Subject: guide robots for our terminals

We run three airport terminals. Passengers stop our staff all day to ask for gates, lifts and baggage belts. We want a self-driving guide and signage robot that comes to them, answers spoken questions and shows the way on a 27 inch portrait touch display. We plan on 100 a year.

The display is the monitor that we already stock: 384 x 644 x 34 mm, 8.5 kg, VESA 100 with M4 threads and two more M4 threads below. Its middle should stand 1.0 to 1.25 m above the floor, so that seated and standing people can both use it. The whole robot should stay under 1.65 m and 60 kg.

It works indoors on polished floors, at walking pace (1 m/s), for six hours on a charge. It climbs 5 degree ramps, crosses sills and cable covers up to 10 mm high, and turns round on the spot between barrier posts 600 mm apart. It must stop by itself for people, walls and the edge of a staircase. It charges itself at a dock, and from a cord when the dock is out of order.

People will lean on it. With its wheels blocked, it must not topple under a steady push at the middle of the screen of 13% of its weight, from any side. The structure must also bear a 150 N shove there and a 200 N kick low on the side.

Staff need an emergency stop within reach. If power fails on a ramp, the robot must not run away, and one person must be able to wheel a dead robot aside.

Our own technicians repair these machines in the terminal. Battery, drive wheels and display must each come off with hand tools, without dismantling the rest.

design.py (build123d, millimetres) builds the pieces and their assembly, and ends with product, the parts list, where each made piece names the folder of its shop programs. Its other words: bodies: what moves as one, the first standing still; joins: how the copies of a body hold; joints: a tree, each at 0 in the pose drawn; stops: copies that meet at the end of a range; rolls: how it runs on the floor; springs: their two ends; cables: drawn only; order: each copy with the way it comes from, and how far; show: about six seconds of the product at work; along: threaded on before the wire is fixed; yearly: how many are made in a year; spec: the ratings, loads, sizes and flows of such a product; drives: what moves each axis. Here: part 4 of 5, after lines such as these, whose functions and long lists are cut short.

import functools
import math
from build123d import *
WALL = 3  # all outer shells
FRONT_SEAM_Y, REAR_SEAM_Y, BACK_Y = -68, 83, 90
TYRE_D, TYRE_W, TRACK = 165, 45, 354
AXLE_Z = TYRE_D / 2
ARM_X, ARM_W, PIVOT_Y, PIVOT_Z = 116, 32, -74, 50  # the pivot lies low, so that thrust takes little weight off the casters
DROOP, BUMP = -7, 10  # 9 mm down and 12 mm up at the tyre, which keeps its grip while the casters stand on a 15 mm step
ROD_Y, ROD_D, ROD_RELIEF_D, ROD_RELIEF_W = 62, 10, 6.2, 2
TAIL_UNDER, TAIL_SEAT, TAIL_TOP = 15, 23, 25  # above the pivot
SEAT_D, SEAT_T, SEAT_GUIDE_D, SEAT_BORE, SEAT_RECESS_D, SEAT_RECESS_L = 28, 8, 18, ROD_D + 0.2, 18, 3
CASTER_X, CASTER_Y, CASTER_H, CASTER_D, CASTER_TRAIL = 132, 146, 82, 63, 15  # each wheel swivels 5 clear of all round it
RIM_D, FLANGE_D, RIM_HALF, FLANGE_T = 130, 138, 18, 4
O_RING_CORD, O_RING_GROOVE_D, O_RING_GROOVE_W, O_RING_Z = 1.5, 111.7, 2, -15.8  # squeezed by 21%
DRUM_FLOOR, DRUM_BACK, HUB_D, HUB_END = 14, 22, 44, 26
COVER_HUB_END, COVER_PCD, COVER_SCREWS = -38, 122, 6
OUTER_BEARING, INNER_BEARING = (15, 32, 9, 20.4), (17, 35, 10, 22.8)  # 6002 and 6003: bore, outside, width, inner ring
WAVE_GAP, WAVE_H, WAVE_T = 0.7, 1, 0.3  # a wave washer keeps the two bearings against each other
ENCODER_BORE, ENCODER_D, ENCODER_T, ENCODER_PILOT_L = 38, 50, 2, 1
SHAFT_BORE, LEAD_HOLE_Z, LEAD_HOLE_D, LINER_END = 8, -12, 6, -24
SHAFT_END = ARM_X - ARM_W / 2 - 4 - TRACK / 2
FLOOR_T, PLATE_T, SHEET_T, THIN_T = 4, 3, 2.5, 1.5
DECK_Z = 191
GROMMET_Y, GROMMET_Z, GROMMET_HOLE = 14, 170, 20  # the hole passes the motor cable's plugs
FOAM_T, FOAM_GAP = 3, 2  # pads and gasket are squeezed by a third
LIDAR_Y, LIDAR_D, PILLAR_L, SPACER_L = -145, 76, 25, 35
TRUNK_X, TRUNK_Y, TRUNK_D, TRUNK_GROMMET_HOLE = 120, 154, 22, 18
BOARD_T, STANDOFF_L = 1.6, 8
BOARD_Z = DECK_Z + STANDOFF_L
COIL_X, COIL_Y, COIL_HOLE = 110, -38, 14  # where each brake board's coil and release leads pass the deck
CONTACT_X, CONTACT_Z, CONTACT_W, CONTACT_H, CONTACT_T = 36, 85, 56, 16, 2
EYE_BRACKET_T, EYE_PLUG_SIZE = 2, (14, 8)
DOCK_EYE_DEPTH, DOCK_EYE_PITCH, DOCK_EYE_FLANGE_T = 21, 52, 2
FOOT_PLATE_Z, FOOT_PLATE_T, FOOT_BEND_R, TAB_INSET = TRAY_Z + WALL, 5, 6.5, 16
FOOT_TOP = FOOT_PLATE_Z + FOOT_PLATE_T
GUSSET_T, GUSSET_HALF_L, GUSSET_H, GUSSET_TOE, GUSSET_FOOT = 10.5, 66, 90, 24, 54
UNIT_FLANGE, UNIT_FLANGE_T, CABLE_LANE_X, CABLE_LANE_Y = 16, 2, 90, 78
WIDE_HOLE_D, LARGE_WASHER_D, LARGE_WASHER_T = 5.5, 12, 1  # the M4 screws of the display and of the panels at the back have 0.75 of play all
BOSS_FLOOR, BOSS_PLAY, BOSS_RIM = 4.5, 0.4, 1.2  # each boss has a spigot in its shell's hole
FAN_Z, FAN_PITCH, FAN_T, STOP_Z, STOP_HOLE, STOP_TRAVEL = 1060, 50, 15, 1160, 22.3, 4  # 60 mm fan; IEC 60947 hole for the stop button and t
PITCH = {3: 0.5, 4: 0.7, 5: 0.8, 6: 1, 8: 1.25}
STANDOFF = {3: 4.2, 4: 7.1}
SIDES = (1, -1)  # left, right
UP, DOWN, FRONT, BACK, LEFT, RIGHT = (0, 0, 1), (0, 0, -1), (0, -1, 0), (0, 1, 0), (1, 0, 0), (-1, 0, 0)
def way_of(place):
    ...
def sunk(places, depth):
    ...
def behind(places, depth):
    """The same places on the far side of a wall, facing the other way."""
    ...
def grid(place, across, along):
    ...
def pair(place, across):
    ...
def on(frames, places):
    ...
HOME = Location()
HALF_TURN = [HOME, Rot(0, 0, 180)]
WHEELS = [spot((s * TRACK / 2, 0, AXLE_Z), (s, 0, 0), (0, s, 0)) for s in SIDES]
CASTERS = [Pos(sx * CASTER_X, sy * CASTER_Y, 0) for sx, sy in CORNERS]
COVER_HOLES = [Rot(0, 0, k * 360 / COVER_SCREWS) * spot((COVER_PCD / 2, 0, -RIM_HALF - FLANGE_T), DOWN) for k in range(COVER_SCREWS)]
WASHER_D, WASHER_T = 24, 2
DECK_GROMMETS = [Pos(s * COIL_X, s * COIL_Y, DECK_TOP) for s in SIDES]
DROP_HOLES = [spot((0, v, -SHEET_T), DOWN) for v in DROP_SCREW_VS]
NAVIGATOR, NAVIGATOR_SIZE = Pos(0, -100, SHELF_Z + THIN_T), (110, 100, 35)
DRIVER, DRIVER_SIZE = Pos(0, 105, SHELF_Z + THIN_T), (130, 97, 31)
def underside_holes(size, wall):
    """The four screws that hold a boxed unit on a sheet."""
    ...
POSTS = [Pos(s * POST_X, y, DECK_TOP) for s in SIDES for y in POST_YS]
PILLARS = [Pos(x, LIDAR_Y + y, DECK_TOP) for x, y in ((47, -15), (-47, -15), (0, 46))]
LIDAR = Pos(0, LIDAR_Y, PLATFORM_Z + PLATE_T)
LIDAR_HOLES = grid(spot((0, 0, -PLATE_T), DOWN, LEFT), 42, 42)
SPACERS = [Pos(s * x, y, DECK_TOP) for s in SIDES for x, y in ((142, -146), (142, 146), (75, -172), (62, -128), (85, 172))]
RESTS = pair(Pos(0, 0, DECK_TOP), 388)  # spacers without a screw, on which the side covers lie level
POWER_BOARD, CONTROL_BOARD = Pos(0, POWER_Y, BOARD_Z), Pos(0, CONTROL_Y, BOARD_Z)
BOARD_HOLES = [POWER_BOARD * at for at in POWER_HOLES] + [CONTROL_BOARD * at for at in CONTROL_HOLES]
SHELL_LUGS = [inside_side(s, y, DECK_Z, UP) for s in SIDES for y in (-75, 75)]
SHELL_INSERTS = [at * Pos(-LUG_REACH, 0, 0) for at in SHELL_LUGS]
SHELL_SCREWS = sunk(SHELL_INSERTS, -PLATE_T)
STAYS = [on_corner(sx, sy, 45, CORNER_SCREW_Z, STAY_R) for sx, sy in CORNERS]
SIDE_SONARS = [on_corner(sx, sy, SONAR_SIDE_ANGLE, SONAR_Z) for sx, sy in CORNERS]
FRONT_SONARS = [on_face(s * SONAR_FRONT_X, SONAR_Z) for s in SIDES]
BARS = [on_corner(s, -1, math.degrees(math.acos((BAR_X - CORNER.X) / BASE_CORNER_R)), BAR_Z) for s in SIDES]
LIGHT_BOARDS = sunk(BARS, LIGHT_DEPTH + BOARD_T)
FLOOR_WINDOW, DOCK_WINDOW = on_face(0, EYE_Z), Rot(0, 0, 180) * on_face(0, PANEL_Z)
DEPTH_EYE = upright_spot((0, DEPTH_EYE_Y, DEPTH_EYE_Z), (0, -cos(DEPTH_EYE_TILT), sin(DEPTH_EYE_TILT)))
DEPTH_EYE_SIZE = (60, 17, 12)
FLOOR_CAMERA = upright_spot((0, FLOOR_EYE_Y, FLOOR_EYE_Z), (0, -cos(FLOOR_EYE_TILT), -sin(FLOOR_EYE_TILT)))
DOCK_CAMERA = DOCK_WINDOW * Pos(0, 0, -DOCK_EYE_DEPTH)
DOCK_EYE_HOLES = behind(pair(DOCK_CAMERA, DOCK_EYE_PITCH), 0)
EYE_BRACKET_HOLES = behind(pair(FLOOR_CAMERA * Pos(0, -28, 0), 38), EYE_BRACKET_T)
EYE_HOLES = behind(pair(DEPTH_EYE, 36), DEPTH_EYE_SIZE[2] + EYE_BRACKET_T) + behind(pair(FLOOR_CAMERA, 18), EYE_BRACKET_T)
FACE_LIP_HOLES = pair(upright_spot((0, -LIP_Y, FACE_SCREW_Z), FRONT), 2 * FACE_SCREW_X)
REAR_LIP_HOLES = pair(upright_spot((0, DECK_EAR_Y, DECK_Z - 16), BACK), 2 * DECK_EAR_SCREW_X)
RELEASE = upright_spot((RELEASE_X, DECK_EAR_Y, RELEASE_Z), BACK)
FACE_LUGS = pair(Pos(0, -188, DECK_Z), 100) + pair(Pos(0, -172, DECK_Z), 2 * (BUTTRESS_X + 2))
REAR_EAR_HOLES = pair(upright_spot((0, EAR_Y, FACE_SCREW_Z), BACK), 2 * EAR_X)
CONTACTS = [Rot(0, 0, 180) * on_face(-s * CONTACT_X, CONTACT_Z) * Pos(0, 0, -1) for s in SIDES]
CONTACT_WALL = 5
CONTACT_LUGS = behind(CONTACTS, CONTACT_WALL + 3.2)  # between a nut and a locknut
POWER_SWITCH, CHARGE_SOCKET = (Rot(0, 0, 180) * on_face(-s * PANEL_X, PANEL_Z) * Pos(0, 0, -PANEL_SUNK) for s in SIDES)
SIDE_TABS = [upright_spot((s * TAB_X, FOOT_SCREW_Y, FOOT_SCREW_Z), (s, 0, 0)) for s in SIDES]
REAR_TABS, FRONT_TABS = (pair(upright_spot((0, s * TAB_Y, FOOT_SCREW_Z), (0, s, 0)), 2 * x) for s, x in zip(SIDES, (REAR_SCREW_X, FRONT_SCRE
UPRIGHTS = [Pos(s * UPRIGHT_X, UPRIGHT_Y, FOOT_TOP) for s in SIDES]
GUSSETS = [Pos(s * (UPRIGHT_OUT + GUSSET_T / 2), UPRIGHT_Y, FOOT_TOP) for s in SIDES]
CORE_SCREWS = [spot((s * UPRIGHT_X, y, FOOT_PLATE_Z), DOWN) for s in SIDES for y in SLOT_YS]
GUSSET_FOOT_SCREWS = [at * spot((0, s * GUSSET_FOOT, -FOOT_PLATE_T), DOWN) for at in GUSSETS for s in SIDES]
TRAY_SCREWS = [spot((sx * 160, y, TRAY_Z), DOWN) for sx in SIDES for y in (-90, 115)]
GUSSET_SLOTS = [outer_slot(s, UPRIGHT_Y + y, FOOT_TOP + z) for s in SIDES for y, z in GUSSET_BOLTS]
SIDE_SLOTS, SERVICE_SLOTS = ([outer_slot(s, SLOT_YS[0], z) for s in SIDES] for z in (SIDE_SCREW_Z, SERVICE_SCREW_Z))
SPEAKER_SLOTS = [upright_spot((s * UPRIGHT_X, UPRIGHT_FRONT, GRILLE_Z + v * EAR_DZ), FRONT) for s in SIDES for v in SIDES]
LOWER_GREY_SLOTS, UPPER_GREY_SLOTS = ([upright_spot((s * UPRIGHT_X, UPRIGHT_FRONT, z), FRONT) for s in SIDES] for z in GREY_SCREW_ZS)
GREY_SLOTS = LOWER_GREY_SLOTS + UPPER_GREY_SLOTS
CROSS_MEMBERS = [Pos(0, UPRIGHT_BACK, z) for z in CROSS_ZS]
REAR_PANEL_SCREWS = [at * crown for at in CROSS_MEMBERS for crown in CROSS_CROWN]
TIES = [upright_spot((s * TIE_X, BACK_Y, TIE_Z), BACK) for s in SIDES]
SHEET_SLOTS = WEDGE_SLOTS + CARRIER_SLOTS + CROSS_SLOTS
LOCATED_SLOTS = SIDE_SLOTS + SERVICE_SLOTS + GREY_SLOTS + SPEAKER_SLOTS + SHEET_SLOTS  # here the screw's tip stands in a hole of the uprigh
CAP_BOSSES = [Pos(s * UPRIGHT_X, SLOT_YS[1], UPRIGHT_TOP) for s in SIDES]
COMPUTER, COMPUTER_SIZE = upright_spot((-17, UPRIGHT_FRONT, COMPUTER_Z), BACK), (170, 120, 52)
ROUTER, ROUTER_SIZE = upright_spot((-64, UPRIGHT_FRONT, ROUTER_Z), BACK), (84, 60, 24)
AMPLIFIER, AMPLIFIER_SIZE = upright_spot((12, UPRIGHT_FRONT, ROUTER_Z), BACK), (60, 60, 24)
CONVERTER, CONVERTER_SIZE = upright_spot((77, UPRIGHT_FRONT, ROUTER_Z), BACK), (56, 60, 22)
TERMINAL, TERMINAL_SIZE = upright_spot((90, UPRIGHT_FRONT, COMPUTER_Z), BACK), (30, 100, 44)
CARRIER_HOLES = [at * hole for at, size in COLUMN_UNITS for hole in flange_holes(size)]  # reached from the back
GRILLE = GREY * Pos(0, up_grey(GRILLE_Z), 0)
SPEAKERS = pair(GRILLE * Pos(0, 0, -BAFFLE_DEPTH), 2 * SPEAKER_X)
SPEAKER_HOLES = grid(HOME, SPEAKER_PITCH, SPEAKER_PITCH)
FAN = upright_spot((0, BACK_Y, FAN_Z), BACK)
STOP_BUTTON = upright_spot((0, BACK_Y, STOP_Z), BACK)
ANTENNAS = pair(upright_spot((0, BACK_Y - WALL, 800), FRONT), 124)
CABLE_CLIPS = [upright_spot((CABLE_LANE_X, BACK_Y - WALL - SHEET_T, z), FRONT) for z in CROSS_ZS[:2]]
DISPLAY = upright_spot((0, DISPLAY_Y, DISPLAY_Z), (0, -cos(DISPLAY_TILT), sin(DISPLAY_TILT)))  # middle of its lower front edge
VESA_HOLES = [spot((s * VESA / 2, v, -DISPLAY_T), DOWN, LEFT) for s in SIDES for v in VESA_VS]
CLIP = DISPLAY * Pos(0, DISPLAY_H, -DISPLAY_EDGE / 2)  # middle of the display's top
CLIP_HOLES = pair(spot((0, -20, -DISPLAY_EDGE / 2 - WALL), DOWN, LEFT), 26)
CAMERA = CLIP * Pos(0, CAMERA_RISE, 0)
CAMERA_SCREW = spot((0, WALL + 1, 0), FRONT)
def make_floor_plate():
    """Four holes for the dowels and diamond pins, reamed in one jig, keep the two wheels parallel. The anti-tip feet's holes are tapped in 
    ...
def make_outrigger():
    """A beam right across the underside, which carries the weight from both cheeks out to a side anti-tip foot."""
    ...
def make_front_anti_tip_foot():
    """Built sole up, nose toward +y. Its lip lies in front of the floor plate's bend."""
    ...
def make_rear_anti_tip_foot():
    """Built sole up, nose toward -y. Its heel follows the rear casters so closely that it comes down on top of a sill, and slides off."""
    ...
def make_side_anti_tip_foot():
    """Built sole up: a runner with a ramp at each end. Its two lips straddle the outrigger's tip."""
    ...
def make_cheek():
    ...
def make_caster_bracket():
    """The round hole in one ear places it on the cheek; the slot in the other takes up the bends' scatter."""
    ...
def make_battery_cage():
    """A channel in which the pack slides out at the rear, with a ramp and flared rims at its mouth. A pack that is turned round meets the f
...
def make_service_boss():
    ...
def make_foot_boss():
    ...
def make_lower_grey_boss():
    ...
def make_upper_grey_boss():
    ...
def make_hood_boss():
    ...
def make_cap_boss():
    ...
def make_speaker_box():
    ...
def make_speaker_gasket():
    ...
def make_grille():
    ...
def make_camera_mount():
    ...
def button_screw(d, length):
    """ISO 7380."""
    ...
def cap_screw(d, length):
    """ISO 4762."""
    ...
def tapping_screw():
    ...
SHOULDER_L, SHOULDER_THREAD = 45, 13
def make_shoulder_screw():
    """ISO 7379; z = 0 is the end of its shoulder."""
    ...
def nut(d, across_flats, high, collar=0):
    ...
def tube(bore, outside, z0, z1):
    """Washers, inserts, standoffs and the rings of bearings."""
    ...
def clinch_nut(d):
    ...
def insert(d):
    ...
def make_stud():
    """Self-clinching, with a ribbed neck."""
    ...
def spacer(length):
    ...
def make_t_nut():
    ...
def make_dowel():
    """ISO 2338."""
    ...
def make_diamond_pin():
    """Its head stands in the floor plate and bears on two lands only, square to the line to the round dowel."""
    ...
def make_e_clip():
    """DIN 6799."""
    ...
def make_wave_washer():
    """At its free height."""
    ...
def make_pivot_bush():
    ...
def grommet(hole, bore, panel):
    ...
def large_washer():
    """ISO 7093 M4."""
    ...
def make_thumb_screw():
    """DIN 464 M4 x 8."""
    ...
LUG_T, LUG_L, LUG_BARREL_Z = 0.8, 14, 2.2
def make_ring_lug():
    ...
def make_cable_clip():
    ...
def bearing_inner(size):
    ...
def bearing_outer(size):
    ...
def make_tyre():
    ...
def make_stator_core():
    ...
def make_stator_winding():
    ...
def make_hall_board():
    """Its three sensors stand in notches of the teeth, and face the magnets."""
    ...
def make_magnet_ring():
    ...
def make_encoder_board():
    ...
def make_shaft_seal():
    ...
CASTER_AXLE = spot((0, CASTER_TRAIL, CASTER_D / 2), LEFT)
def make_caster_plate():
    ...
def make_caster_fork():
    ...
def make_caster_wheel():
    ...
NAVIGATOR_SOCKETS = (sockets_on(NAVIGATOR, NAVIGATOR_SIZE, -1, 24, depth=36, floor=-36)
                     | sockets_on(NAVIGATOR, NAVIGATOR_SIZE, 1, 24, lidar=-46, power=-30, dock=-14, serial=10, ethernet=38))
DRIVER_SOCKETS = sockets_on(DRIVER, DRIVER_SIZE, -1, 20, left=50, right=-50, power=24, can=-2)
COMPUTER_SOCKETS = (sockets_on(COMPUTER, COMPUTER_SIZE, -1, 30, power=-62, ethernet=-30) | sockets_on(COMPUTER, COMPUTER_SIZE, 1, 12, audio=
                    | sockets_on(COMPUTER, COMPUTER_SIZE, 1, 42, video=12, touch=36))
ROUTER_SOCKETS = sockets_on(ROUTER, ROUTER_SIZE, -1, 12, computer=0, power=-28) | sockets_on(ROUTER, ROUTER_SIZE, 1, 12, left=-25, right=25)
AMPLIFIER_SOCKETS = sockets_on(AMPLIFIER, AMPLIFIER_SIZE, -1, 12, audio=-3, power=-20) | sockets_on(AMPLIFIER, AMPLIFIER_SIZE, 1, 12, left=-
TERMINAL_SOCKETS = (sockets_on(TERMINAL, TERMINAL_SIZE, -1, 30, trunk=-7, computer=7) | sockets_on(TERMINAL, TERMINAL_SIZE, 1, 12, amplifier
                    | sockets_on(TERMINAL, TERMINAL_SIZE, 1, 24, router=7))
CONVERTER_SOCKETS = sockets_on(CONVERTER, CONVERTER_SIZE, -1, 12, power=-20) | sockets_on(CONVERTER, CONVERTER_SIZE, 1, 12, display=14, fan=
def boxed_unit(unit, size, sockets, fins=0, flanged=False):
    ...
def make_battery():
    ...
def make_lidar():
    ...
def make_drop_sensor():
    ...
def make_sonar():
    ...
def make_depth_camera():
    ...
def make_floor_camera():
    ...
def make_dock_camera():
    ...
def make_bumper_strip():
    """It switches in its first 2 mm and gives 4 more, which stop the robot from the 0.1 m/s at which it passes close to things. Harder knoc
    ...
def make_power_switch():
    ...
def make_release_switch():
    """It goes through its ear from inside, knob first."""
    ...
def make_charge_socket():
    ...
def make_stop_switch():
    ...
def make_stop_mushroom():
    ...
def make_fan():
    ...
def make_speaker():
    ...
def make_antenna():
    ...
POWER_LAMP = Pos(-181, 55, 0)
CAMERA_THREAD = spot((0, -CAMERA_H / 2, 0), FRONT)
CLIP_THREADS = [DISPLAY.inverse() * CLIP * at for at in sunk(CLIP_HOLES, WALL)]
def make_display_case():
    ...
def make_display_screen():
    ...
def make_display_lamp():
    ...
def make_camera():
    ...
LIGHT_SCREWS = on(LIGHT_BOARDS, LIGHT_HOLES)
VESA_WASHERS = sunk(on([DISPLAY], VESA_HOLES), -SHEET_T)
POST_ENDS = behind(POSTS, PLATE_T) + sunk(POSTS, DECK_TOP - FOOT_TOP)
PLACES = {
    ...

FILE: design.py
    "Stator key": on(WHEELS, [KEY]),
    "Stator core": WHEELS,
    "Stator winding": WHEELS,
    "Hall board": WHEELS,
    "Encoder board": WHEELS,
    "Encoder ring": WHEELS,
    "Magnet ring": WHEELS,
    "Motor drum": WHEELS,
    "Motor cover": WHEELS,
    "Cover O-ring": sunk(WHEELS, -O_RING_Z),
    "Motor cover screw": on(WHEELS, COVER_HOLES),
    "Shaft seal": sunk(WHEELS, -COVER_HUB_END - 2),
    "Drum bearing inner ring": sunk(WHEELS, -DRUM_FLOOR),
    "Drum bearing outer ring": sunk(WHEELS, -DRUM_FLOOR),
    "Cover bearing inner ring": sunk(WHEELS, -INNER_BEARING_Z),
    "Cover bearing outer ring": sunk(WHEELS, -INNER_BEARING_Z),
    "Wave washer": sunk(WHEELS, RIM_HALF - WAVE_GAP + WAVE_H),
    "Tyre": WHEELS,
    # deck
    "Deck": [HOME],
    "Deck nut": behind(STAYS + REAR_LIP_HOLES + PILLARS + SPACERS + RESTS, PLATE_T),
    "Board standoff": sunk(BOARD_HOLES, BOARD_Z + BOARD_T - DECK_Z),
    "Deck grommet": DECK_GROMMETS,
    "Release switch": [RELEASE],
    "Release switch nut": [RELEASE],
    "Power board": [POWER_BOARD],
    "Control board": [CONTROL_BOARD],
    "Board screw": BOARD_HOLES,
    "Post": POSTS,
    "Post washer": POST_ENDS,
    "Post screw": sunk(POST_ENDS, -1.6),
    "Lidar pillar": PILLARS,
    "Lidar platform": [LIDAR],
    "Platform screw": sunk(PILLARS, -PILLAR_L - PLATE_T),
    "Lidar": [LIDAR],
    "Lidar screw": on([LIDAR], LIDAR_HOLES),
    "Cover spacer": SPACERS + RESTS,
    "Front cover": [HOME],
    "Centre cover": [HOME],
    "Left cover": [HOME],
    "Right cover": [HOME],
    "Top cover screw": sunk(SPACERS, -SPACER_L - WALL),
    # shells of the base
    "Base side shell": HALF_TURN,
    "Shell lug": SHELL_LUGS,
    "Shell insert": SHELL_INSERTS,
    "Shell screw": SHELL_SCREWS,
    "Corner boss": STAYS,
    "Corner screw": sunk(STAYS, -BOSS_FLOOR),
    "Side sonar": SIDE_SONARS,
    "Sensor face": [HOME],
    "Front sonar": FRONT_SONARS,
    "Diffuser": BARS,
    "Light board": LIGHT_BOARDS,
    "Dock window": [FLOOR_WINDOW, DOCK_WINDOW],
    "Camera bracket": [HOME],
    "Depth camera": [DEPTH_EYE],
    "Floor camera": [FLOOR_CAMERA],
    "Docking camera": [DOCK_CAMERA],
    "Base camera screw": EYE_HOLES,
    "Face insert": sunk(LIGHT_SCREWS, BOARD_T) + sunk(EYE_BRACKET_HOLES, EYE_BRACKET_T) + sunk(DOCK_EYE_HOLES, DOCK_EYE_FLANGE_T),
    "Face fitting screw": LIGHT_SCREWS + EYE_BRACKET_HOLES + DOCK_EYE_HOLES,
    "Lug insert": FACE_LUGS,
    "Lug screw": sunk(FACE_LUGS, -PLATE_T),
    "Lip screw": sunk(FACE_LIP_HOLES + REAR_LIP_HOLES + REAR_EAR_HOLES, -BOSS_FLOOR),
    "Bumper strip": HALF_TURN,
    "Rear face": [HOME],
    "Charging contact": CONTACTS,
    "Contact stud": behind(CONTACTS, -CONTACT_T),
    "Contact nut": behind(CONTACTS, CONTACT_WALL),
    "Contact lug": CONTACT_LUGS,
    "Contact locknut": sunk(CONTACT_LUGS, -LUG_T),
    "Power switch": [POWER_SWITCH],
    "Power switch nut": behind([POWER_SWITCH], WALL),
    "Charge socket": [CHARGE_SOCKET],
    "Charge socket nut": behind([CHARGE_SOCKET], WALL),
    # column frame
    "Foot plate": [HOME],
    "Foot plate nut": behind(SIDE_TABS + REAR_TABS + sunk(TRAY_SCREWS, WALL), FOOT_PLATE_T),
    "Trunk grommet": [Pos(TRUNK_X, TRUNK_Y, FOOT_TOP)],
    "Foot tray": [HOME],
    "Foot tray screw": TRAY_SCREWS,
    "Upright": UPRIGHTS,
    "Upright screw": CORE_SCREWS,
    "T-nut": GUSSET_SLOTS + LOCATED_SLOTS,
    "Foot block": GUSSETS,
    "Foot block screw": GUSSET_FOOT_SCREWS,
    "Foot block side screw": sunk(GUSSET_SLOTS, -GUSSET_T),
    "Left display bracket": [HOME],
    "Right display bracket": [HOME],
    "Display bracket nut": behind(TIES, WALL + SHEET_T),
    "Computer tray": [HOME],
    "Cross member": CROSS_MEMBERS,
    "Frame screw": sunk(SHEET_SLOTS, -SHEET_T),
    "Cross member nut": behind(REAR_PANEL_SCREWS, WALL + SHEET_T),
    "Cable clip": CABLE_CLIPS,
    "Computer tray nut": behind(CARRIER_HOLES, UNIT_FLANGE_T + SHEET_T),
    "Avatar computer": [COMPUTER],
    "Router": [ROUTER],
    "Amplifier": [AMPLIFIER],
    "Converter": [CONVERTER],
    "Terminal block": [TERMINAL],
    "Column unit screw": CARRIER_HOLES,
    "Speaker box": [HOME],
    "Speaker box screw": sunk(SPEAKER_SLOTS, -BOSS_FLOOR),
    "Speaker": SPEAKERS,
    "Speaker screw": sunk(on(SPEAKERS, SPEAKER_HOLES), -2),
    "Speaker gasket": sunk([GRILLE], WALL + FOAM_GAP),
    "Grille": [GRILLE],
    # shells of the column
    "Left side panel": [HOME],
    "Right side panel": [HOME],
    "Side boss": SIDE_SLOTS,
    "Service boss": SERVICE_SLOTS,
    "Side panel screw": sunk(SIDE_SLOTS + SERVICE_SLOTS, -BOSS_FLOOR),
    "Side flange washer": TIES,
    "Side flange screw": sunk(TIES, -LARGE_WASHER_T),
    "Foot boss": SIDE_TABS + REAR_TABS,
    "Foot boss screw": sunk(SIDE_TABS + REAR_TABS, -BOSS_FLOOR),
    "Front hood": [HOME],
    "Hood boss": FRONT_TABS,
    "Hood insert": behind(FRONT_TABS, 0),

    "Hood screw": behind(FRONT_TABS, FOOT_PLATE_T),
    "Grey panel": [HOME],
    "Lower grey boss": LOWER_GREY_SLOTS,
    "Upper grey boss": UPPER_GREY_SLOTS,
    "Grey panel screw": sunk(GREY_SLOTS, -BOSS_FLOOR),
    "Rear hood": [HOME],
    "Rear panel": [HOME],
    "Rear panel washer": REAR_PANEL_SCREWS,
    "Rear panel screw": sunk(REAR_PANEL_SCREWS, -LARGE_WASHER_T),
    "Fan": sunk([FAN], WALL),
    "Fan screw": grid(FAN, FAN_PITCH, FAN_PITCH),
    "Fan nut": behind(grid(FAN, FAN_PITCH, FAN_PITCH), WALL + FAN_T),
    "Stop switch": [STOP_BUTTON],
    "Stop mushroom": [STOP_BUTTON],
    "Stop switch nut": behind([STOP_BUTTON], WALL),
    "Antenna": ANTENNAS,
    "Top cap": [HOME],
    "Cap boss": CAP_BOSSES,
    "Top cap screw": sunk(CAP_BOSSES, -BOSS_FLOOR),
    # display
    "Display case": [DISPLAY],
    "Display screen": [DISPLAY],
    "Display lamp": [DISPLAY * POWER_LAMP],
    "Display washer": VESA_WASHERS,
    "Display screw": sunk(VESA_WASHERS, -LARGE_WASHER_T),
    "Camera mount": [CLIP],
    "Camera mount screw": on([CLIP], CLIP_HOLES),
    "Camera": [CAMERA],
    "Camera screw": [CLIP * CAMERA_SCREW],
}


def placed(name, piece):
    return [at * piece for at in PLACES[name]]


if __name__ == "__main__":
    assembly = Compound(children=[
        *placed("Floor plate", make_floor_plate()),  # Floor plate
        *placed("Lip nut", clinch_nut(4)),  # Lip nut
        *placed("Front anti-tip foot", make_front_anti_tip_foot()),  # Front anti-tip foot
        *placed("Rear anti-tip foot", make_rear_anti_tip_foot()),  # Rear anti-tip foot
        *placed("Side anti-tip foot", make_side_anti_tip_foot()),  # Side anti-tip foot
        *placed("Front foot screw, thread lock", button_screw(5, 25)),  # Front foot screw, thread lock
        *placed("Rear foot screw, thread lock", button_screw(5, 25)),  # Rear foot screw, thread lock
        *placed("Side foot screw, thread lock", button_screw(5, 16)),  # Side foot screw, thread lock
        *placed("Outrigger", make_outrigger()),  # Outrigger
        *placed("Outrigger screw", button_screw(5, 20)),  # Outrigger screw
        *placed("Cheek", make_cheek()),  # Cheek
        *placed("Cheek nut", clinch_nut(5)),  # Cheek nut
        *placed("Cheek foot screw", button_screw(5, 10)),  # Cheek foot screw
        *placed("Cheek head screw", button_screw(5, 8)),  # Cheek head screw
        *placed("Grommet", grommet(GROMMET_HOLE, 12, SHEET_T)),  # Grommet
        *placed("Cheek standoff", tube(3, STANDOFF[3], 0, STANDOFF_L)),  # Cheek standoff
        *placed("Brake board", make_brake_board()),  # Brake board
        *placed("Brake board screw", button_screw(3, 6)),  # Brake board screw
        *placed("Caster bracket", make_caster_bracket()),  # Caster bracket
        *placed("Bracket nut", clinch_nut(6)),  # Bracket nut
        *placed("Bracket screw", button_screw(6, 10)),  # Bracket screw
        *placed("Caster plate", make_caster_plate()),  # Caster plate
        *placed("Caster fork", make_caster_fork()),  # Caster fork
        *placed("Caster wheel", make_caster_wheel()),  # Caster wheel
        *placed("Caster nut", clinch_nut(5)),  # Caster nut
        *placed("Caster screw", button_screw(5, 8)),  # Caster screw
        *placed("Battery cage", make_battery_cage()),  # Battery cage
        *placed("Cage standoff", tube(4, STANDOFF[4], 0, 10)),  # Cage standoff
        *placed("Cage screw", button_screw(4, 12)),  # Cage screw
        *placed("Battery", make_battery()),  # Battery
        *placed("Battery clamp", make_battery_clamp()),  # Battery clamp
        *placed("Battery pad", make_battery_pad()),  # Battery pad
        *placed("Cage nut", clinch_nut(4)),  # Cage nut
        *placed("Thumb screw", make_thumb_screw()),  # Thumb screw
        *placed("Board tray", make_board_tray()),  # Board tray
        *placed("Tray rest", tube(3, STANDOFF[3], 0, STANDOFF_L)),  # Tray rest
        *placed("Tray nut", clinch_nut(4)),  # Tray nut
        *placed("Tray screw", button_screw(4, 8)),  # Tray screw
        *placed("Navigation computer", boxed_unit(NAVIGATOR, NAVIGATOR_SIZE, NAVIGATOR_SOCKETS, fins=10)),  # Navigation computer
        *placed("Servo driver", boxed_unit(DRIVER, DRIVER_SIZE, DRIVER_SOCKETS, fins=12)),  # Servo driver
        *placed("Base unit screw", button_screw(4, 8)),  # Base unit screw
        *placed("Drop sensor", make_drop_sensor()),  # Drop sensor
        *placed("Drop sensor screw", button_screw(3, 8)),  # Drop sensor screw
        *placed("Wheel well", make_wheel_well()),  # Wheel well
        *placed("Well insert", insert(4)),  # Well insert
        *placed("Well screw", button_screw(4, 10)),  # Well screw
        *placed("Pivot block", make_pivot_block()),  # Pivot block
        *placed("Pivot block screw", button_screw(5, 16)),  # Pivot block screw
        *placed("Pivot block dowel", make_dowel()),  # Pivot block dowel
        *placed("Pivot block diamond pin", make_diamond_pin()),  # Pivot block diamond pin
        *placed("Swing arm", make_swing_arm()),  # Swing arm
        *placed("Pivot bush", make_pivot_bush()),  # Pivot bush
        *placed("Shoulder screw", make_shoulder_screw()),  # Shoulder screw
        *placed("Shaft cap", make_shaft_cap()),  # Shaft cap
        *placed("Shaft cap screw", cap_screw(5, 16)),  # Shaft cap screw
        *placed("Guide rod", make_guide_rod()),  # Guide rod
        *placed("Guide rod clip", make_e_clip()),  # Guide rod clip
        *placed("Guide rod nut", nut(6, 10, 5.2, 1.8)),  # Guide rod nut
        *placed("Spring seat", make_spring_seat()),  # Spring seat
        *placed("Spring", make_spring()),  # Spring
        *placed("Bump stop", make_bump_stop()),  # Bump stop
        *placed("Droop washer", tube(8.4, WASHER_D, 0, WASHER_T)),  # Droop washer
        *placed("Droop nut", nut(8, 13, 6.8, 2.4)),  # Droop nut
        *placed("Motor shaft", make_motor_shaft()),  # Motor shaft
        *placed("Shaft liner", tube(5.5, SHAFT_BORE + 0.6, SHAFT_END, LINER_END)),  # Shaft liner
        *placed("Lead bush", tube(4, LEAD_HOLE_D + 0.3, (SHAFT_BORE - COLLAR_D) / 2, 0)),  # Lead bush
        *placed("Stator key", make_key()),  # Stator key
        *placed("Stator core", make_stator_core()),  # Stator core
        *placed("Stator winding", make_stator_winding()),  # Stator winding
        *placed("Hall board", make_hall_board()),  # Hall board
        *placed("Encoder board", make_encoder_board()),  # Encoder board
        *placed("Encoder ring", tube(ENCODER_BORE, ENCODER_D, -RIM_HALF, ENCODER_T - RIM_HALF)),  # Encoder ring
        *placed("Magnet ring", make_magnet_ring()),  # Magnet ring
        *placed("Motor drum", make_motor_drum()),  # Motor drum
        *placed("Motor cover", make_motor_cover()),  # Motor cover
        *placed("Cover O-ring", make_o_ring()),  # Cover O-ring
        *placed("Motor cover screw", button_screw(4, 12)),  # Motor cover screw
        *placed("Shaft seal", make_shaft_seal()),  # Shaft seal
        *placed("Drum bearing inner ring", bearing_inner(OUTER_BEARING)),  # Drum bearing inner ring
        *placed("Drum bearing outer ring", bearing_outer(OUTER_BEARING)),  # Drum bearing outer ring
        *placed("Cover bearing inner ring", bearing_inner(INNER_BEARING)),  # Cover bearing inner ring
        *placed("Cover bearing outer ring", bearing_outer(INNER_BEARING)),  # Cover bearing outer ring
        *placed("Wave washer", make_wave_washer()),  # Wave washer
        *placed("Tyre", make_tyre()),  # Tyre
        *placed("Deck", make_deck()),  # Deck
        *placed("Deck nut", clinch_nut(4)),  # Deck nut
        *placed("Board standoff", tube(3, STANDOFF[3], 0, STANDOFF_L)),  # Board standoff
        *placed("Deck grommet", grommet(COIL_HOLE, 9, PLATE_T)),  # Deck grommet
        *placed("Release switch", make_release_switch()),  # Release switch
        *placed("Release switch nut", nut(22, 27, 5)),  # Release switch nut
        *placed("Power board", make_power_board()),  # Power board
        *placed("Control board", make_control_board()),  # Control board
        *placed("Board screw", button_screw(3, 6)),  # Board screw
        *placed("Post", make_post()),  # Post
        *placed("Post washer", tube(8.4, 16, 0, 1.6)),  # Post washer
        *placed("Post screw", cap_screw(8, 20)),  # Post screw
        *placed("Lidar pillar", spacer(PILLAR_L)),  # Lidar pillar
        *placed("Lidar platform", make_lidar_platform()),  # Lidar platform
        *placed("Platform screw", button_screw(4, 10)),  # Platform screw
        *placed("Lidar", make_lidar()),  # Lidar
        *placed("Lidar screw", button_screw(3, 8)),  # Lidar screw
        *placed("Cover spacer", spacer(SPACER_L)),  # Cover spacer
        *placed("Front cover", make_front_cover()),  # Front cover
        *placed("Centre cover", make_centre_cover()),  # Centre cover
        *placed("Left cover", make_left_cover()),  # Left cover
        *placed("Right cover", make_right_cover()),  # Right cover
        *placed("Top cover screw", button_screw(4, 10)),  # Top cover screw
        *placed("Base side shell", make_base_side_shell()),  # Base side shell
        *placed("Shell lug", make_shell_lug()),  # Shell lug
        *placed("Shell insert", insert(4)),  # Shell insert
        *placed("Shell screw", button_screw(4, 10)),  # Shell screw
        *placed("Corner boss", make_corner_boss()),  # Corner boss
        *placed("Corner screw", button_screw(4, 10)),  # Corner screw
        *placed("Side sonar", make_sonar()),  # Side sonar
        *placed("Sensor face", make_sensor_face()),  # Sensor face
        *placed("Front sonar", make_sonar()),  # Front sonar
        *placed("Diffuser", make_diffuser()),  # Diffuser
        *placed("Light board", make_light_board()),  # Light board
        *placed("Dock window", make_dock_window()),  # Dock window
        *placed("Camera bracket", make_camera_bracket()),  # Camera bracket
        *placed("Depth camera", make_depth_camera()),  # Depth camera
        *placed("Floor camera", make_floor_camera()),  # Floor camera
        *placed("Docking camera", make_dock_camera()),  # Docking camera
        *placed("Base camera screw", button_screw(3, 6)),  # Base camera screw
        *placed("Face insert", insert(3)),  # Face insert
        *placed("Face fitting screw", button_screw(3, 6)),  # Face fitting screw
        *placed("Lug insert", insert(4)),  # Lug insert
        *placed("Lug screw", button_screw(4, 10)),  # Lug screw
        *placed("Lip screw", button_screw(4, 12)),  # Lip screw
        *placed("Bumper strip", make_bumper_strip()),  # Bumper strip
        *placed("Rear face", make_rear_face()),  # Rear face
        *placed("Charging contact", make_charging_contact()),  # Charging contact
        *placed("Contact stud", make_stud()),  # Contact stud
        *placed("Contact nut", nut(4, 7, 3.2)),  # Contact nut
        *placed("Contact lug", make_ring_lug()),  # Contact lug
        *placed("Contact locknut", nut(4, 7, 3.2, 1.8)),  # Contact locknut
        *placed("Power switch", make_power_switch()),  # Power switch
        *placed("Power switch nut", nut(20, 24, 3)),  # Power switch nut
        *placed("Charge socket", make_charge_socket()),  # Charge socket
        *placed("Charge socket nut", nut(16, 19, 3)),  # Charge socket nut
        *placed("Foot plate", make_foot_plate()),  # Foot plate
        *placed("Foot plate nut", clinch_nut(4)),  # Foot plate nut
        *placed("Trunk grommet", grommet(TRUNK_GROMMET_HOLE, 13, FOOT_PLATE_T)),  # Trunk grommet
        *placed("Foot tray", make_foot_tray()),  # Foot tray
        *placed("Foot tray screw", button_screw(4, 10)),  # Foot tray screw
        *placed("Upright", make_upright()),  # Upright
        *placed("Upright screw", button_screw(5, 16)),  # Upright screw
        *placed("T-nut", make_t_nut()),  # T-nut
        *placed("Foot block", make_foot_block()),  # Foot block
        *placed("Foot block screw", button_screw(6, 16)),  # Foot block screw
        *placed("Foot block side screw", button_screw(5, 16)),  # Foot block side screw
        *placed("Left display bracket", make_left_display_bracket()),  # Left display bracket
        *placed("Right display bracket", make_right_display_bracket()),  # Right display bracket
        *placed("Display bracket nut", clinch_nut(4)),  # Display bracket nut
        *placed("Computer tray", make_computer_tray()),  # Computer tray
        *placed("Cross member", make_cross_member()),  # Cross member
        *placed("Frame screw", button_screw(5, 12)),  # Frame screw
        *placed("Cross member nut", clinch_nut(4)),  # Cross member nut
        *placed("Cable clip", make_cable_clip()),  # Cable clip
        *placed("Computer tray nut", clinch_nut(4)),  # Computer tray nut
        *placed("Avatar computer", boxed_unit(COMPUTER, COMPUTER_SIZE, COMPUTER_SOCKETS, flanged=True)),  # Avatar computer
        *placed("Router", boxed_unit(ROUTER, ROUTER_SIZE, ROUTER_SOCKETS, flanged=True)),  # Router
        *placed("Amplifier", boxed_unit(AMPLIFIER, AMPLIFIER_SIZE, AMPLIFIER_SOCKETS, fins=6, flanged=True)),  # Amplifier
        *placed("Converter", boxed_unit(CONVERTER, CONVERTER_SIZE, CONVERTER_SOCKETS, fins=7, flanged=True)),  # Converter
        *placed("Terminal block", boxed_unit(TERMINAL, TERMINAL_SIZE, TERMINAL_SOCKETS, flanged=True)),  # Terminal block
        *placed("Column unit screw", button_screw(4, 8)),  # Column unit screw
        *placed("Speaker box", make_speaker_box()),  # Speaker box
        *placed("Speaker box screw", button_screw(5, 16)),  # Speaker box screw
        *placed("Speaker", make_speaker()),  # Speaker
        *placed("Speaker screw", tapping_screw()),  # Speaker screw
        *placed("Speaker gasket", make_speaker_gasket()),  # Speaker gasket
        *placed("Grille", make_grille()),  # Grille
        *placed("Left side panel", make_left_side_panel()),  # Left side panel
        *placed("Right side panel", make_right_side_panel()),  # Right side panel
        *placed("Side boss", make_side_boss()),  # Side boss
        *placed("Service boss", make_service_boss()),  # Service boss
        *placed("Side panel screw", cap_screw(5, 16)),  # Side panel screw
        *placed("Side flange washer", large_washer()),  # Side flange washer
        *placed("Side flange screw", button_screw(4, 10)),  # Side flange screw
        *placed("Foot boss", make_foot_boss()),  # Foot boss
        *placed("Foot boss screw", button_screw(4, 12)),  # Foot boss screw
        *placed("Front hood", make_front_hood()),  # Front hood
        *placed("Hood boss", make_hood_boss()),  # Hood boss
        *placed("Hood insert", insert(4)),  # Hood insert
        *placed("Hood screw", button_screw(4, 12)),  # Hood screw
        *placed("Grey panel", make_grey_panel()),  # Grey panel
        *placed("Lower grey boss", make_lower_grey_boss()),  # Lower grey boss
        *placed("Upper grey boss", make_upper_grey_boss()),  # Upper grey boss
        *placed("Grey panel screw", cap_screw(5, 16)),  # Grey panel screw
        *placed("Rear hood", make_rear_hood()),  # Rear hood
        *placed("Rear panel", make_rear_panel()),  # Rear panel
        *placed("Rear panel washer", large_washer()),  # Rear panel washer
        *placed("Rear panel screw", button_screw(4, 10)),  # Rear panel screw
        *placed("Fan", make_fan()),  # Fan
        *placed("Fan screw", button_screw(4, 25)),  # Fan screw
        *placed("Fan nut", nut(4, 7, 3.2, 1.8)),  # Fan nut
        *placed("Stop switch", make_stop_switch()),  # Stop switch
        *placed("Stop mushroom", make_stop_mushroom()),  # Stop mushroom
        *placed("Stop switch nut", nut(22, 27, 5)),  # Stop switch nut
        *placed("Antenna", make_antenna()),  # Antenna
        *placed("Top cap", make_top_cap()),  # Top cap
        *placed("Cap boss", make_cap_boss()),  # Cap boss
        *placed("Top cap screw", cap_screw(5, 16)),  # Top cap screw
        *placed("Display case", make_display_case()),  # Display case
        *placed("Display screen", make_display_screen()),  # Display screen
        *placed("Display lamp", make_display_lamp()),  # Display lamp
        *placed("Display washer", large_washer()),  # Display washer
        *placed("Display screw", button_screw(4, 12)),  # Display screw
        *placed("Camera mount", make_camera_mount()),  # Camera mount
        *placed("Camera mount screw", button_screw(3, 8)),  # Camera mount screw
        *placed("Camera", make_camera()),  # Camera
        *placed("Camera screw", button_screw(4, 16)),  # Camera screw
    ])


# ================================================================ the product
def copies(name, share=0, of=1):
    """Names of a piece's copies, or of one of several equal shares of them."""
    count = len(PLACES[name]) // of
    return [f"{name}-{k + 1}" for k in range(share * count, (share + 1) * count)]


def place_of(copy):
    name, _, number = copy.rpartition("-")
    return PLACES[name][int(number) - 1]


def made(folder, material, finish):
    return {"folder": folder, "material": material, "finish": finish}


def bought(name, finish, grams, material=None, threads=()):
    return {"bought": name, "finish": finish, "grams": grams} | ({"material": material} if material else {}) | ({"threads": list(threads)} if threads else {})


def standard(name, finish=None):
    return {"bought": name} | ({"finish": finish} if finish else {})


def threads(places, d, depth, male=False, pitch=None):
    return [{"male": male, "d": d, "pitch": pitch or PITCH[d], "from": list(at.position), "to": list(at.position - way_of(at) * depth)} for at in places]


STEEL, FRAME_STEEL, STRONG_STEEL = "steel DC01", "mild steel S235", "structural steel S355"  # the last as S355MC, which bends to one thickness
ALUMINIUM, SHEET_ALUMINIUM = "aluminium 6061-T6", "aluminium 5052-H32"
WHITE, GREY_PAINT, BLACK, BLACK_PAINT, BLACKENED = "#ecebe6 paint", "#626a70 paint", "#17181b plastic", "#1b1c1f paint", "blackened steel"
CASTER = "swivel castor 63 mm, offset 15, ball race, polyurethane wheel, 40 kg"
STATOR = "wound stator 101 x 20, 27 slots, with three Hall sensors, of a frameless outer-rotor motor 24 V 150 W, 5 N m rated, 12 N m peak"
MONITOR = "touch monitor 27 inch, 1920 x 1080, projected capacitive, 24 V 35 W, VESA 100, with USB hub"
STOP_SWITCH = "emergency stop switch 22 mm, latching, twist to release, 2 NC contacts 24 V 3 A"
PACK = "lithium-ion battery pack 7S 25.9 V 30 Ah in a hard case, with handle, 40 A fuse, protection board and thermistor"
SONAR = "ultrasonic sensor with two transducers, RS-485, 5 V"
LARGE_WASHER = bought("large washer ISO 7093 M4", "zinc steel", 0.8, "steel")

PIECES = {
    "Floor plate": made("floor_plate", FRAME_STEEL, BLACK_PAINT),
    "Lip nut": standard("CLINCH M4"),
    "Front anti-tip foot": made("front_anti_tip_foot", "PA12", BLACK),
    "Rear anti-tip foot": made("rear_anti_tip_foot", "PA12", BLACK),
    "Side anti-tip foot": made("side_anti_tip_foot", "PA12", BLACK),
    "Front foot screw, thread lock": standard("ISO7380 M5x25"),
    "Rear foot screw, thread lock": standard("ISO7380 M5x25"),
    "Side foot screw, thread lock": standard("ISO7380 M5x16"),
    "Outrigger": made("outrigger", STRONG_STEEL, BLACK_PAINT),
    "Outrigger screw": standard("ISO7380 M5x20"),
    "Cheek": made("cheek", FRAME_STEEL, BLACK_PAINT),
    "Cheek nut": standard("CLINCH M5"),
    "Cheek foot screw": standard("ISO7380 M5x10"),
    "Cheek head screw": standard("ISO7380 M5x8"),
    "Grommet": bought("slit rubber grommet for a 20 mm hole, bore 12", "black rubber", 1.8, "rubber"),
    "Cheek standoff": standard("STANDOFF M3x8"),
    "Brake board": made("brake_board", "FR4", "green plastic"),
    "Brake board screw": standard("ISO7380 M3x6"),
    "Caster bracket": made("caster_bracket", STRONG_STEEL, BLACK_PAINT),
    "Bracket nut": standard("CLINCH M6"),
    "Bracket screw": standard("ISO7380 M6x10"),
    "Caster plate": bought(CASTER, "zinc steel", 100, "steel"),
    "Caster fork": bought(CASTER, "zinc steel", 90, "steel"),
    "Caster wheel": bought(CASTER, "#55585c plastic", 60),
    "Caster nut": standard("CLINCH M5"),
    "Caster screw": standard("ISO7380 M5x8"),
    "Battery cage": made("battery_cage", STEEL, BLACK_PAINT),
    "Cage standoff": standard("STANDOFF M4x10"),
    "Cage screw": standard("ISO7380 M4x12"),
    "Battery": bought(PACK, "#27508f plastic", 4600),
    "Battery clamp": made("battery_clamp", STEEL, BLACK_PAINT),
    "Battery pad": made("battery_pad", "foam", "black rubber"),
    "Cage nut": standard("CLINCH M4"),
    "Thumb screw": bought("knurled thumb screw DIN 464 M4 x 8, with locking patch", "zinc steel", 8, "steel", threads([HOME], 4, 8, male=True)),
    "Board tray": made("board_tray", STEEL, BLACK_PAINT),
    "Tray rest": standard("STANDOFF M3x8"),
    "Tray nut": standard("CLINCH M4"),
    "Tray screw": standard("ISO7380 M4x8"),
    "Navigation computer": bought("fanless navigation computer 9 to 36 V 12 W", "#3a3d42 paint", 450, threads=threads(underside_holes(NAVIGATOR_SIZE, 0), 4, 9)),
    "Servo driver": bought("two-channel servo driver for hub motors, 20 to 48 V, 2 x 15 A, CAN", BLACK_PAINT, 430, threads=threads(underside_holes(DRIVER_SIZE, 0), 4, 9)),
    "Base unit screw": standard("ISO7380 M4x8"),
    "Drop sensor": bought("infrared time-of-flight drop sensor, 20 to 300 mm, 25 degrees, 100 Hz, 5 V", BLACK, 10, threads=threads(sunk(DROP_HOLES, SHEET_T), 3, 7)),
    "Drop sensor screw": standard("ISO7380 M3x8"),
    "Wheel well": made("wheel_well", "ABS", BLACK),
    "Well insert": standard("INSERT M4x8"),
    "Well screw": standard("ISO7380 M4x10"),
    "Pivot block": made("pivot_block", ALUMINIUM, "aluminium"),
    "Pivot block screw": standard("ISO7380 M5x16"),
    "Pivot block dowel": standard("ISO2338 4x10"),
    "Pivot block diamond pin": bought("diamond locating pin, shank 5 r6 x 7.5, head 3.94 x 4, hardened and ground", "steel", 0.8, "steel"),
    "Swing arm": made("swing_arm", ALUMINIUM, "aluminium"),
    "Pivot bush": bought("flanged plain bush 10 x 12 x 11, polymer", "#3c3c38 plastic", 1, "acetal (POM)"),
    "Shoulder screw": bought("shoulder screw ISO 7379 10 x 45, M8, hardened and ground", BLACKENED, 43, "steel", threads([HOME], 8, SHOULDER_THREAD, male=True)),
    "Shaft cap": made("shaft_cap", STRONG_STEEL, "zinc steel"),
    "Shaft cap screw": standard("ISO4762 M5x16"),
    "Guide rod": made("guide_rod", "stainless steel 303", "stainless steel"),
    "Guide rod clip": standard("DIN6799 8"),
    "Guide rod nut": standard("ISO7040 M6"),
    "Spring seat": made("spring_seat", "acetal (POM)", "white plastic"),
    "Spring": made("spring", "spring steel", "zinc steel"),
    "Bump stop": bought("hollow rubber buffer 16 x 25, bore 10, 60 Shore A", "black rubber", 3.6, "rubber NR"),
    "Droop washer": bought("large washer ISO 7093 M8", "zinc steel", 6, "steel"),
    "Droop nut": standard("ISO7040 M8"),
    "Motor shaft": made("motor_shaft", "steel C45", BLACKENED),
    "Shaft liner": bought("cable bush: silicone sleeve for an 8 mm bore, 57 long, that seals the motor cable", "grey rubber", 2.1, "silicone"),
    "Lead bush": bought("cable bush: silicone sleeve for a 6 mm bore, 7 long", "grey rubber", 0.15, "silicone"),
    "Stator key": bought("parallel key DIN 6885 A 6 x 6 x 14", "steel", 3.6, "steel"),
    "Stator core": bought(STATOR, "steel", 720, "steel"),
    "Stator winding": bought(STATOR, "copper", 260, "copper"),
    "Hall board": bought(STATOR, "green plastic", 3),
    "Encoder board": bought("read head of an incremental magnetic ring encoder, 4096 counts, 5 V", "green plastic", 8),
    "Encoder ring": bought("magnetic encoder ring 38 x 50 x 2", "#3a2f2a plastic", 6),
    "Magnet ring": bought("rotor 114 x 24, 30 magnets in a steel ring, of a frameless outer-rotor motor 24 V 150 W", "nickel", 360, "steel"),
    "Motor drum": made("motor_drum", ALUMINIUM, "aluminium"),
    "Motor cover": made("motor_cover", ALUMINIUM, "aluminium"),
    "Cover O-ring": standard("ORING 111x1.5"),
    "Motor cover screw": standard("ISO7380 M4x12"),
    "Shaft seal": bought("radial shaft seal 16 x 28 x 7", "black rubber", 5, "rubber NBR"),
    "Drum bearing inner ring": standard("BEARING 6002"),
    "Drum bearing outer ring": standard("BEARING 6002"),
    "Cover bearing inner ring": standard("BEARING 6003"),
    "Cover bearing outer ring": standard("BEARING 6003"),
    "Wave washer": bought("wave spring washer 17.3 x 22 x 0.3, 1 high, 50 N at 0.7", "steel", 0.35, "spring steel") | {"flexible": True},
    "Tyre": bought("solid tyre 165 x 45, non-marking", "#2a2b2d rubber", 380, "rubber"),
    "Deck": made("deck", FRAME_STEEL, BLACK_PAINT),
    "Deck nut": standard("CLINCH M4"),
    "Board standoff": standard("STANDOFF M3x8"),
    "Deck grommet": bought("slit rubber grommet for a 14 mm hole, bore 9", "black rubber", 0.9, "rubber"),
    "Release switch": bought("rotary cam switch for a 22 mm hole, 2 positions, 6 poles, 48 V 10 A", BLACK, 60, threads=threads([Pos(0, 0, 6)], 22, 6, True, 1)),
    "Release switch nut": bought("panel nut M22 x 1", BLACK, 2, threads=threads([Pos(0, 0, 5)], 22, 5, pitch=1)),
    "Power board": made("power_board", "FR4", "green plastic"),
    "Control board": made("control_board", "FR4", "green plastic"),
    "Board screw": standard("ISO7380 M3x6"),
    "Post": made("post", ALUMINIUM, "black anodised aluminium"),
    "Post washer": standard("ISO7089 M8"),
    "Post screw": standard("ISO4762 M8x20"),
    "Lidar pillar": bought("hexagon spacer M4 x 25, male and female", "zinc steel", 8, "steel", threads([HOME], 4, 6, male=True) + threads([Pos(0, 0, PILLAR_L)], 4, 10)),
    "Lidar platform": made("lidar_platform", SHEET_ALUMINIUM, "aluminium"),
    "Platform screw": standard("ISO7380 M4x10"),
    "Lidar": bought("360 degree lidar, 25 m, 5 V 2.5 W, USB", BLACK, 190, threads=threads(sunk(LIDAR_HOLES, PLATE_T), 3, 7)),
    "Lidar screw": standard("ISO7380 M3x8"),
    "Cover spacer": bought("hexagon spacer M4 x 35, male and female", "zinc steel", 11, "steel", threads([HOME], 4, 6, male=True) + threads([Pos(0, 0, SPACER_L)], 4, 10)),
    "Front cover": made("front_cover", "ABS", BLACK),
    "Centre cover": made("centre_cover", "ABS", BLACK),
    "Left cover": made("left_cover", "ABS", BLACK),
    "Right cover": made("right_cover", "ABS", BLACK),
    "Top cover screw": standard("ISO7380 M4x10", BLACKENED),
    "Base side shell": made("base_side_shell", "ABS", WHITE),
    "Shell lug": made("shell_lug", "PA12", BLACK),
    "Shell insert": standard("INSERT M4x8"),
    "Shell screw": standard("ISO7380 M4x10"),
    "Corner boss": made("corner_boss", "PA12", BLACK),
    "Corner screw": standard("ISO7380 M4x10", BLACKENED),
    "Side sonar": bought(SONAR, "#3c3e40 plastic", 14),
    "Sensor face": made("sensor_face", "PA12", "#0c0d10 paint"),
    "Front sonar": bought(SONAR, "#3c3e40 plastic", 14),
    "Diffuser": made("diffuser", "acrylic", "#7fb0ff plastic"),
    "Light board": made("light_board", "FR4", "white plastic"),
    "Dock window": made("dock_window", "acrylic", "#3b3d44 plastic"),
    "Camera bracket": made("camera_bracket", SHEET_ALUMINIUM, "aluminium"),
    "Depth camera": bought("stereo depth camera, USB 5 V 2 W", "#2b2d33 plastic", 35, threads=threads(behind(pair(HOME, 36), DEPTH_EYE_SIZE[2]), 3, 6)),
    "Floor camera": bought("time-of-flight depth camera, 0.2 to 4 m, 70 x 60 degrees, USB 5 V 1.5 W", BLACK, 18, threads=threads(behind(pair(HOME, 18), 0), 3, 6)),
    "Docking camera": bought("infrared docking camera, USB-C socket, 5 V 1 W", BLACK, 15),
    "Base camera screw": standard("ISO7380 M3x6"),
    "Face insert": standard("INSERT M3x6"),
    "Face fitting screw": standard("ISO7380 M3x6"),
    "Lug insert": standard("INSERT M4x8"),
    "Lug screw": standard("ISO7380 M4x10"),
    "Lip screw": standard("ISO7380 M4x12"),
    "Bumper strip": bought("pressure-sensitive safety edge, D profile 18 x 8, 315 long, self-adhesive", "black rubber", 40, "rubber"),
    "Rear face": made("rear_face", "PA12", WHITE),
    "Charging contact": made("charging_contact", "copper", "nickel"),
    "Contact stud": standard("STUD M4x16"),
    "Contact nut": standard("ISO4032 M4"),
    "Contact lug": bought("crimp ring terminal M4, 1.5 mm2", "nickel", 1, "copper"),
    "Contact locknut": standard("ISO10511 M4"),
    "Power switch": bought("panel power switch 20 mm, 32 V 30 A", BLACK, 20, threads=threads([HOME], 20, 14, True, 1)),
    "Power switch nut": bought("panel nut M20 x 1", "nickel", 5, "brass", threads([Pos(0, 0, 3)], 20, 3, pitch=1)),
    "Charge socket": bought("charge socket GX16, 2 poles, 7 A", "nickel", 14, threads=threads([HOME], 16, 12, True, 1)),
    "Charge socket nut": bought("panel nut M16 x 1", "nickel", 3, "brass", threads([Pos(0, 0, 3)], 16, 3, pitch=1)),
    "Foot plate": made("foot_plate", SHEET_ALUMINIUM, "aluminium"),
    "Foot plate nut": standard("CLINCH M4"),
    "Trunk grommet": bought("slit rubber grommet for an 18 mm hole, bore 13", "black rubber", 1.5, "rubber"),
    "Foot tray": made("foot_tray", "ABS", WHITE),
    "Foot tray screw": standard("ISO7380 M4x10"),
    "Upright": made("upright", "aluminium 6063-T6", "aluminium"),
    "Upright screw": standard("ISO7380 M5x16"),
    "T-nut": bought("T-nut M5 with spring ball, for slot 6", "zinc steel", 3, "steel", threads([Pos(0, 0, -0.8)], 5, 4.6)),
    "Foot block": made("foot_block", ALUMINIUM, "aluminium"),
    "Foot block screw": standard("ISO7380 M6x16"),
    "Foot block side screw": standard("ISO7380 M5x16"),
    "Left display bracket": made("left_display_bracket", STEEL, BLACK_PAINT),
    "Right display bracket": made("right_display_bracket", STEEL, BLACK_PAINT),
    "Display bracket nut": standard("CLINCH M4"),
    "Computer tray": made("computer_tray", STEEL, BLACK_PAINT),
    "Cross member": made("cross_member", STEEL, BLACK_PAINT),
    "Frame screw": standard("ISO7380 M5x12"),
    "Cross member nut": standard("CLINCH M4"),
    "Cable clip": bought("self-adhesive cable clip, 7 mm", "white plastic", 0.7, "PA6"),
    "Computer tray nut": standard("CLINCH M4"),
    "Avatar computer": bought("box computer with graphics processor, 9 to 36 V 40 W", "#3a3d42 paint", 1500),
    "Router": bought("4G and Wi-Fi router, 9 to 30 V 4 W", "aluminium", 180),
    "Amplifier": bought("class D amplifier 2 x 10 W, 12 to 30 V", BLACK_PAINT, 120),
    "Converter": bought("buck-boost converter, 10 to 36 V in, 24 V 3 A out, 3 W lost", "aluminium", 120),
    "Terminal block": bought("fused terminal block, 4 ways, 32 V 10 A", "#8a8d90 plastic", 110),
    "Column unit screw": standard("ISO7380 M4x8"),
    "Speaker box": made("speaker_box", "PA12", BLACK),

    "Speaker box screw": standard("ISO7380 M5x16"),
    "Speaker": bought("full-range speaker 56 mm, 8 ohm 10 W", BLACK, 110),
    "Speaker screw": standard("TAPPING 2.9x9.5", BLACKENED),
    "Speaker gasket": made("speaker_gasket", "foam", "black rubber"),
    "Grille": made("grille", STEEL, "#33373c paint"),
    "Left side panel": made("left_side_panel", "ABS", WHITE),
    "Right side panel": made("right_side_panel", "ABS", WHITE),
    "Side boss": made("side_boss", "PA12", BLACK),
    "Service boss": made("service_boss", "PA12", BLACK),
    "Side panel screw": standard("ISO4762 M5x16", BLACKENED),
    "Side flange washer": LARGE_WASHER,
    "Side flange screw": standard("ISO7380 M4x10"),
    "Foot boss": made("foot_boss", "PA12", BLACK),
    "Foot boss screw": standard("ISO7380 M4x12", BLACKENED),
    "Front hood": made("front_hood", "ABS", WHITE),
    "Hood boss": made("hood_boss", "PA12", BLACK),
    "Hood insert": standard("INSERT M4x8"),
    "Hood screw": standard("ISO7380 M4x12"),
    "Grey panel": made("grey_panel", "ABS", GREY_PAINT),
    "Lower grey boss": made("lower_grey_boss", "PA12", BLACK),
    "Upper grey boss": made("upper_grey_boss", "PA12", BLACK),
    "Grey panel screw": standard("ISO4762 M5x16", BLACKENED),
    "Rear hood": made("rear_hood", "ABS", WHITE),
    "Rear panel": made("rear_panel", "ABS", WHITE),
    "Rear panel washer": LARGE_WASHER,
    "Rear panel screw": standard("ISO7380 M4x10"),
    "Fan": bought("fan 60 x 60 x 15, 24 V 2 W", BLACK, 35),
    "Fan screw": standard("ISO7380 M4x25"),
    "Fan nut": standard("ISO10511 M4"),
    "Stop switch": bought(STOP_SWITCH, "#f2c200 plastic", 40, threads=threads([HOME], 22, 16, True, 1)),
    "Stop mushroom": bought(STOP_SWITCH, "#c0281e plastic", 12),
    "Stop switch nut": bought("panel nut M22 x 1", BLACK, 2, threads=threads([Pos(0, 0, 5)], 22, 5, pitch=1)),
    "Antenna": bought("self-adhesive 4G and Wi-Fi antenna", BLACK, 3),
    "Top cap": made("top_cap", "ABS", WHITE),
    "Cap boss": made("cap_boss", "PA12", BLACK),
    "Top cap screw": standard("ISO4762 M5x16"),
    "Display case": bought(MONITOR, "#141518 paint", 5700, threads=threads(VESA_HOLES, 4, 10) + threads(CLIP_THREADS, 3, 7)),
    "Display screen": bought(MONITOR, "#b5d0ea plastic", 2800),
    "Display lamp": bought("power lamp of the monitor, blue LED 4 mm, 0.03 W", "#4f8dff plastic", 0.03),
    "Display washer": LARGE_WASHER,
    "Display screw": standard("ISO7380 M4x12"),
    "Camera mount": made("camera_mount", "PA12", "#77797e paint"),
    "Camera mount screw": standard("ISO7380 M3x8", BLACKENED),
    "Camera": bought("USB camera 1080p with an array of four microphones and echo cancelling, 5 V 1.5 W", "#2a2b2f plastic", 60, threads=threads([CAMERA_THREAD], 4, 9)),
    "Camera screw": standard("ISO7380 M4x16"),
}

SIDE_NAMES = ("left", "right")
CORNER_NAMES = [f"{side} {end} caster" for side in SIDE_NAMES for end in ("front", "rear")]
ON_ARM = ("Swing arm", "Pivot bush", "Shaft cap", "Shaft cap screw", "Motor shaft", "Shaft liner", "Lead bush", "Stator key", "Stator core", "Stator winding",
          "Hall board", "Encoder board", "Drum bearing inner ring", "Cover bearing inner ring", "Wave washer")
ON_WHEEL = ("Motor drum", "Motor cover", "Cover O-ring", "Motor cover screw", "Magnet ring", "Encoder ring", "Shaft seal",
            "Drum bearing outer ring", "Cover bearing outer ring", "Tyre")

BODIES, JOINTS, STOPS, SPRINGS, DRIVES = {"chassis": ["Floor plate-1"]}, [], [], [], []
for k, (side, s) in enumerate(zip(SIDE_NAMES, SIDES)):
    arm, wheel, n = f"{side} arm", f"{side} wheel", k + 1
    BODIES[arm], BODIES[wheel] = ([copy for name in names for copy in copies(name, k, 2)] for names in (ON_ARM, ON_WHEEL))
    JOINTS.append({"name": f"{side} suspension", "type": "hinge", "on": "chassis", "moves": arm, "at": [s * ARM_X, PIVOT_Y, PIVOT_Z], "axis": LEFT, "range": [DROOP, BUMP]})
    JOINTS.append({"name": wheel, "type": "hinge", "on": arm, "moves": wheel, "at": [s * TRACK / 2, 0, AXLE_Z], "axis": LEFT})
    STOPS += [{"joint": f"{side} suspension", "at": angle, "between": [f"Swing arm-{n}", f"{stop}-{n}"]} for angle, stop in ((DROOP, "Droop washer"), (BUMP, "Bump stop"))]
    SPRINGS.append({"copy": f"Spring-{n}", "from": ["chassis", [s * ARM_X, ROD_Y, DECK_Z - SEAT_T]], "to": [arm, [s * ARM_X, ROD_Y, PIVOT_Z + TAIL_SEAT]]})
    # 696 degrees a second are 1 m/s; 50 kg on a 5 degree ramp with 0.5 m/s2 ask for 3.2 N m. The robot turns by the two wheels' difference in speed.
    DRIVES.append({"joint": wheel, "by": [f"Stator core-{n}", f"Magnet ring-{n}"], "rated": 5, "peak": 12, "speed": 696, "brake": False})
for n, (caster, at) in enumerate(zip(CORNER_NAMES, CASTERS), 1):
    BODIES[f"{caster} fork"], BODIES[f"{caster} wheel"] = [f"Caster fork-{n}"], [f"Caster wheel-{n}"]
    JOINTS.append({"name": f"{caster} swivel", "type": "hinge", "on": "chassis", "moves": f"{caster} fork", "at": list((at * Pos(0, 0, CASTER_H - 10)).position), "axis": UP})
    JOINTS.append({"name": f"{caster} roll", "type": "hinge", "on": f"{caster} fork", "moves": f"{caster} wheel", "at": list((at * CASTER_AXLE).position), "axis": LEFT})
BODIES["stop button"] = ["Stop mushroom-1"]
JOINTS.append({"name": "stop button", "type": "slide", "on": "chassis", "moves": "stop button", "at": [0, BACK_Y, STOP_Z], "axis": FRONT, "range": [0, STOP_TRAVEL],
               "holds_by": ["Stop mushroom-1", "Stop switch-1"]})
STOPS.append({"joint": "stop button", "at": STOP_TRAVEL, "between": ["Stop mushroom-1", "Stop switch-1"]})


def joined(name, how, *hosts):
    """Joins equal shares of a piece's copies to the hosts, which are copies or the names of pieces."""
    hosts = [copy for host in hosts for copy in (copies(host) if host in PLACES else [host])]
    return [[copy, host, how] for k, host in enumerate(hosts) for copy in copies(name, k, len(hosts))]


# "glue" is methacrylate adhesive on the shells' masked inner faces, retaining compound in the motors, elastic polyurethane under the grille, and the parts' own tape on pads, clips, strips and antennas.
# The power lamp comes fitted in the monitor
# Screws in motors, suspension, casters and posts take medium threadlocker (the shaft caps' at 2 N m), which is not listed
JOINS = [
    *joined("Lip nut", "press", "Floor plate"), *joined("Cheek nut", "press", "Cheek"), *joined("Bracket nut", "press", "Cheek"), *joined("Grommet", "snap", "Cheek"),
    *joined("Caster nut", "press", "Caster bracket"), *joined("Cage standoff", "press", "Battery cage"), *joined("Tray nut", "press", "Board tray"),
    *joined("Cage nut", "press", "Battery cage"), *joined("Battery pad", "glue", "Battery clamp"), *joined("Computer tray nut", "press", "Computer tray"),
    *joined("Deck grommet", "snap", "Deck"), *joined("Trunk grommet", "snap", "Foot plate"), *joined("Cable clip", "glue", "Cross member-1", "Cross member-2"),
    *joined("Deck nut", "press", "Deck"), *joined("Board standoff", "press", "Deck"), *joined("Foot plate nut", "press", "Foot plate"),
    *joined("Cross member nut", "press", "Cross member"), *joined("Contact stud", "press", "Charging contact"),
    *joined("Well insert", "press", "Wheel well"), *joined("Shell insert", "press", "Shell lug"), *joined("Face insert", "press", *["Sensor face"] * 3, "Rear face"),
    *joined("Lug insert", "press", "Sensor face"), *joined("Hood insert", "press", "Hood boss"),
    *joined("Pivot bush", "press", "Swing arm"), *joined("Bump stop", "press", "Guide rod"), *joined("Guide rod clip", "snap", "Guide rod"),
    *joined("Pivot block dowel", "press", "Pivot block"), *joined("Pivot block diamond pin", "press", "Pivot block"),
    *joined("Cheek standoff", "press", "Cheek"), *joined("Tray rest", "press", "Cheek"),
    *joined("Display bracket nut", "press", "Left display bracket", "Right display bracket"),
    *joined("Shaft liner", "press", "Motor shaft"), *joined("Lead bush", "press", "Motor shaft"), *joined("Stator key", "press", "Motor shaft"),
    *joined("Stator core", "press", "Motor shaft"), *joined("Encoder board", "glue", "Stator core"), *joined("Encoder ring", "glue", "Motor cover"),
    *joined("Magnet ring", "glue", "Motor drum"), *joined("Tyre", "press", "Motor drum"), *joined("Shaft seal", "press", "Motor cover"),
    *joined("Drum bearing outer ring", "press", "Motor drum"), *joined("Cover bearing outer ring", "press", "Motor cover"),
    *joined("Shell lug", "glue", "Base side shell"),
    *joined("Corner boss", "glue", "Base side shell"), *joined("Side sonar", "glue", "Base side shell"),
    *joined("Front sonar", "glue", "Sensor face"), *joined("Diffuser", "glue", "Sensor face"), *joined("Dock window", "glue", "Sensor face", "Rear face"),
    *joined("Bumper strip", "glue", "Sensor face", "Rear face"),
    *joined("Side boss", "glue", "Left side panel", "Right side panel"), *joined("Service boss", "glue", "Left side panel", "Right side panel"),
    *joined("Foot boss", "glue", "Left side panel", "Right side panel", "Rear hood", "Rear hood"), *joined("Hood boss", "glue", "Front hood"),
    *joined("Cap boss", "glue", "Top cap"), *joined("Antenna", "glue", "Rear panel"),
    *joined("Display lamp", "glue", "Display case"), *joined("Grille", "glue", "Speaker box"), *joined("Speaker gasket", "glue", "Speaker box"),
    *joined("Lower grey boss", "glue", "Grey panel"), *joined("Upper grey boss", "glue", "Grey panel"), *joined("Grey panel", "glue", "Front hood"),
]
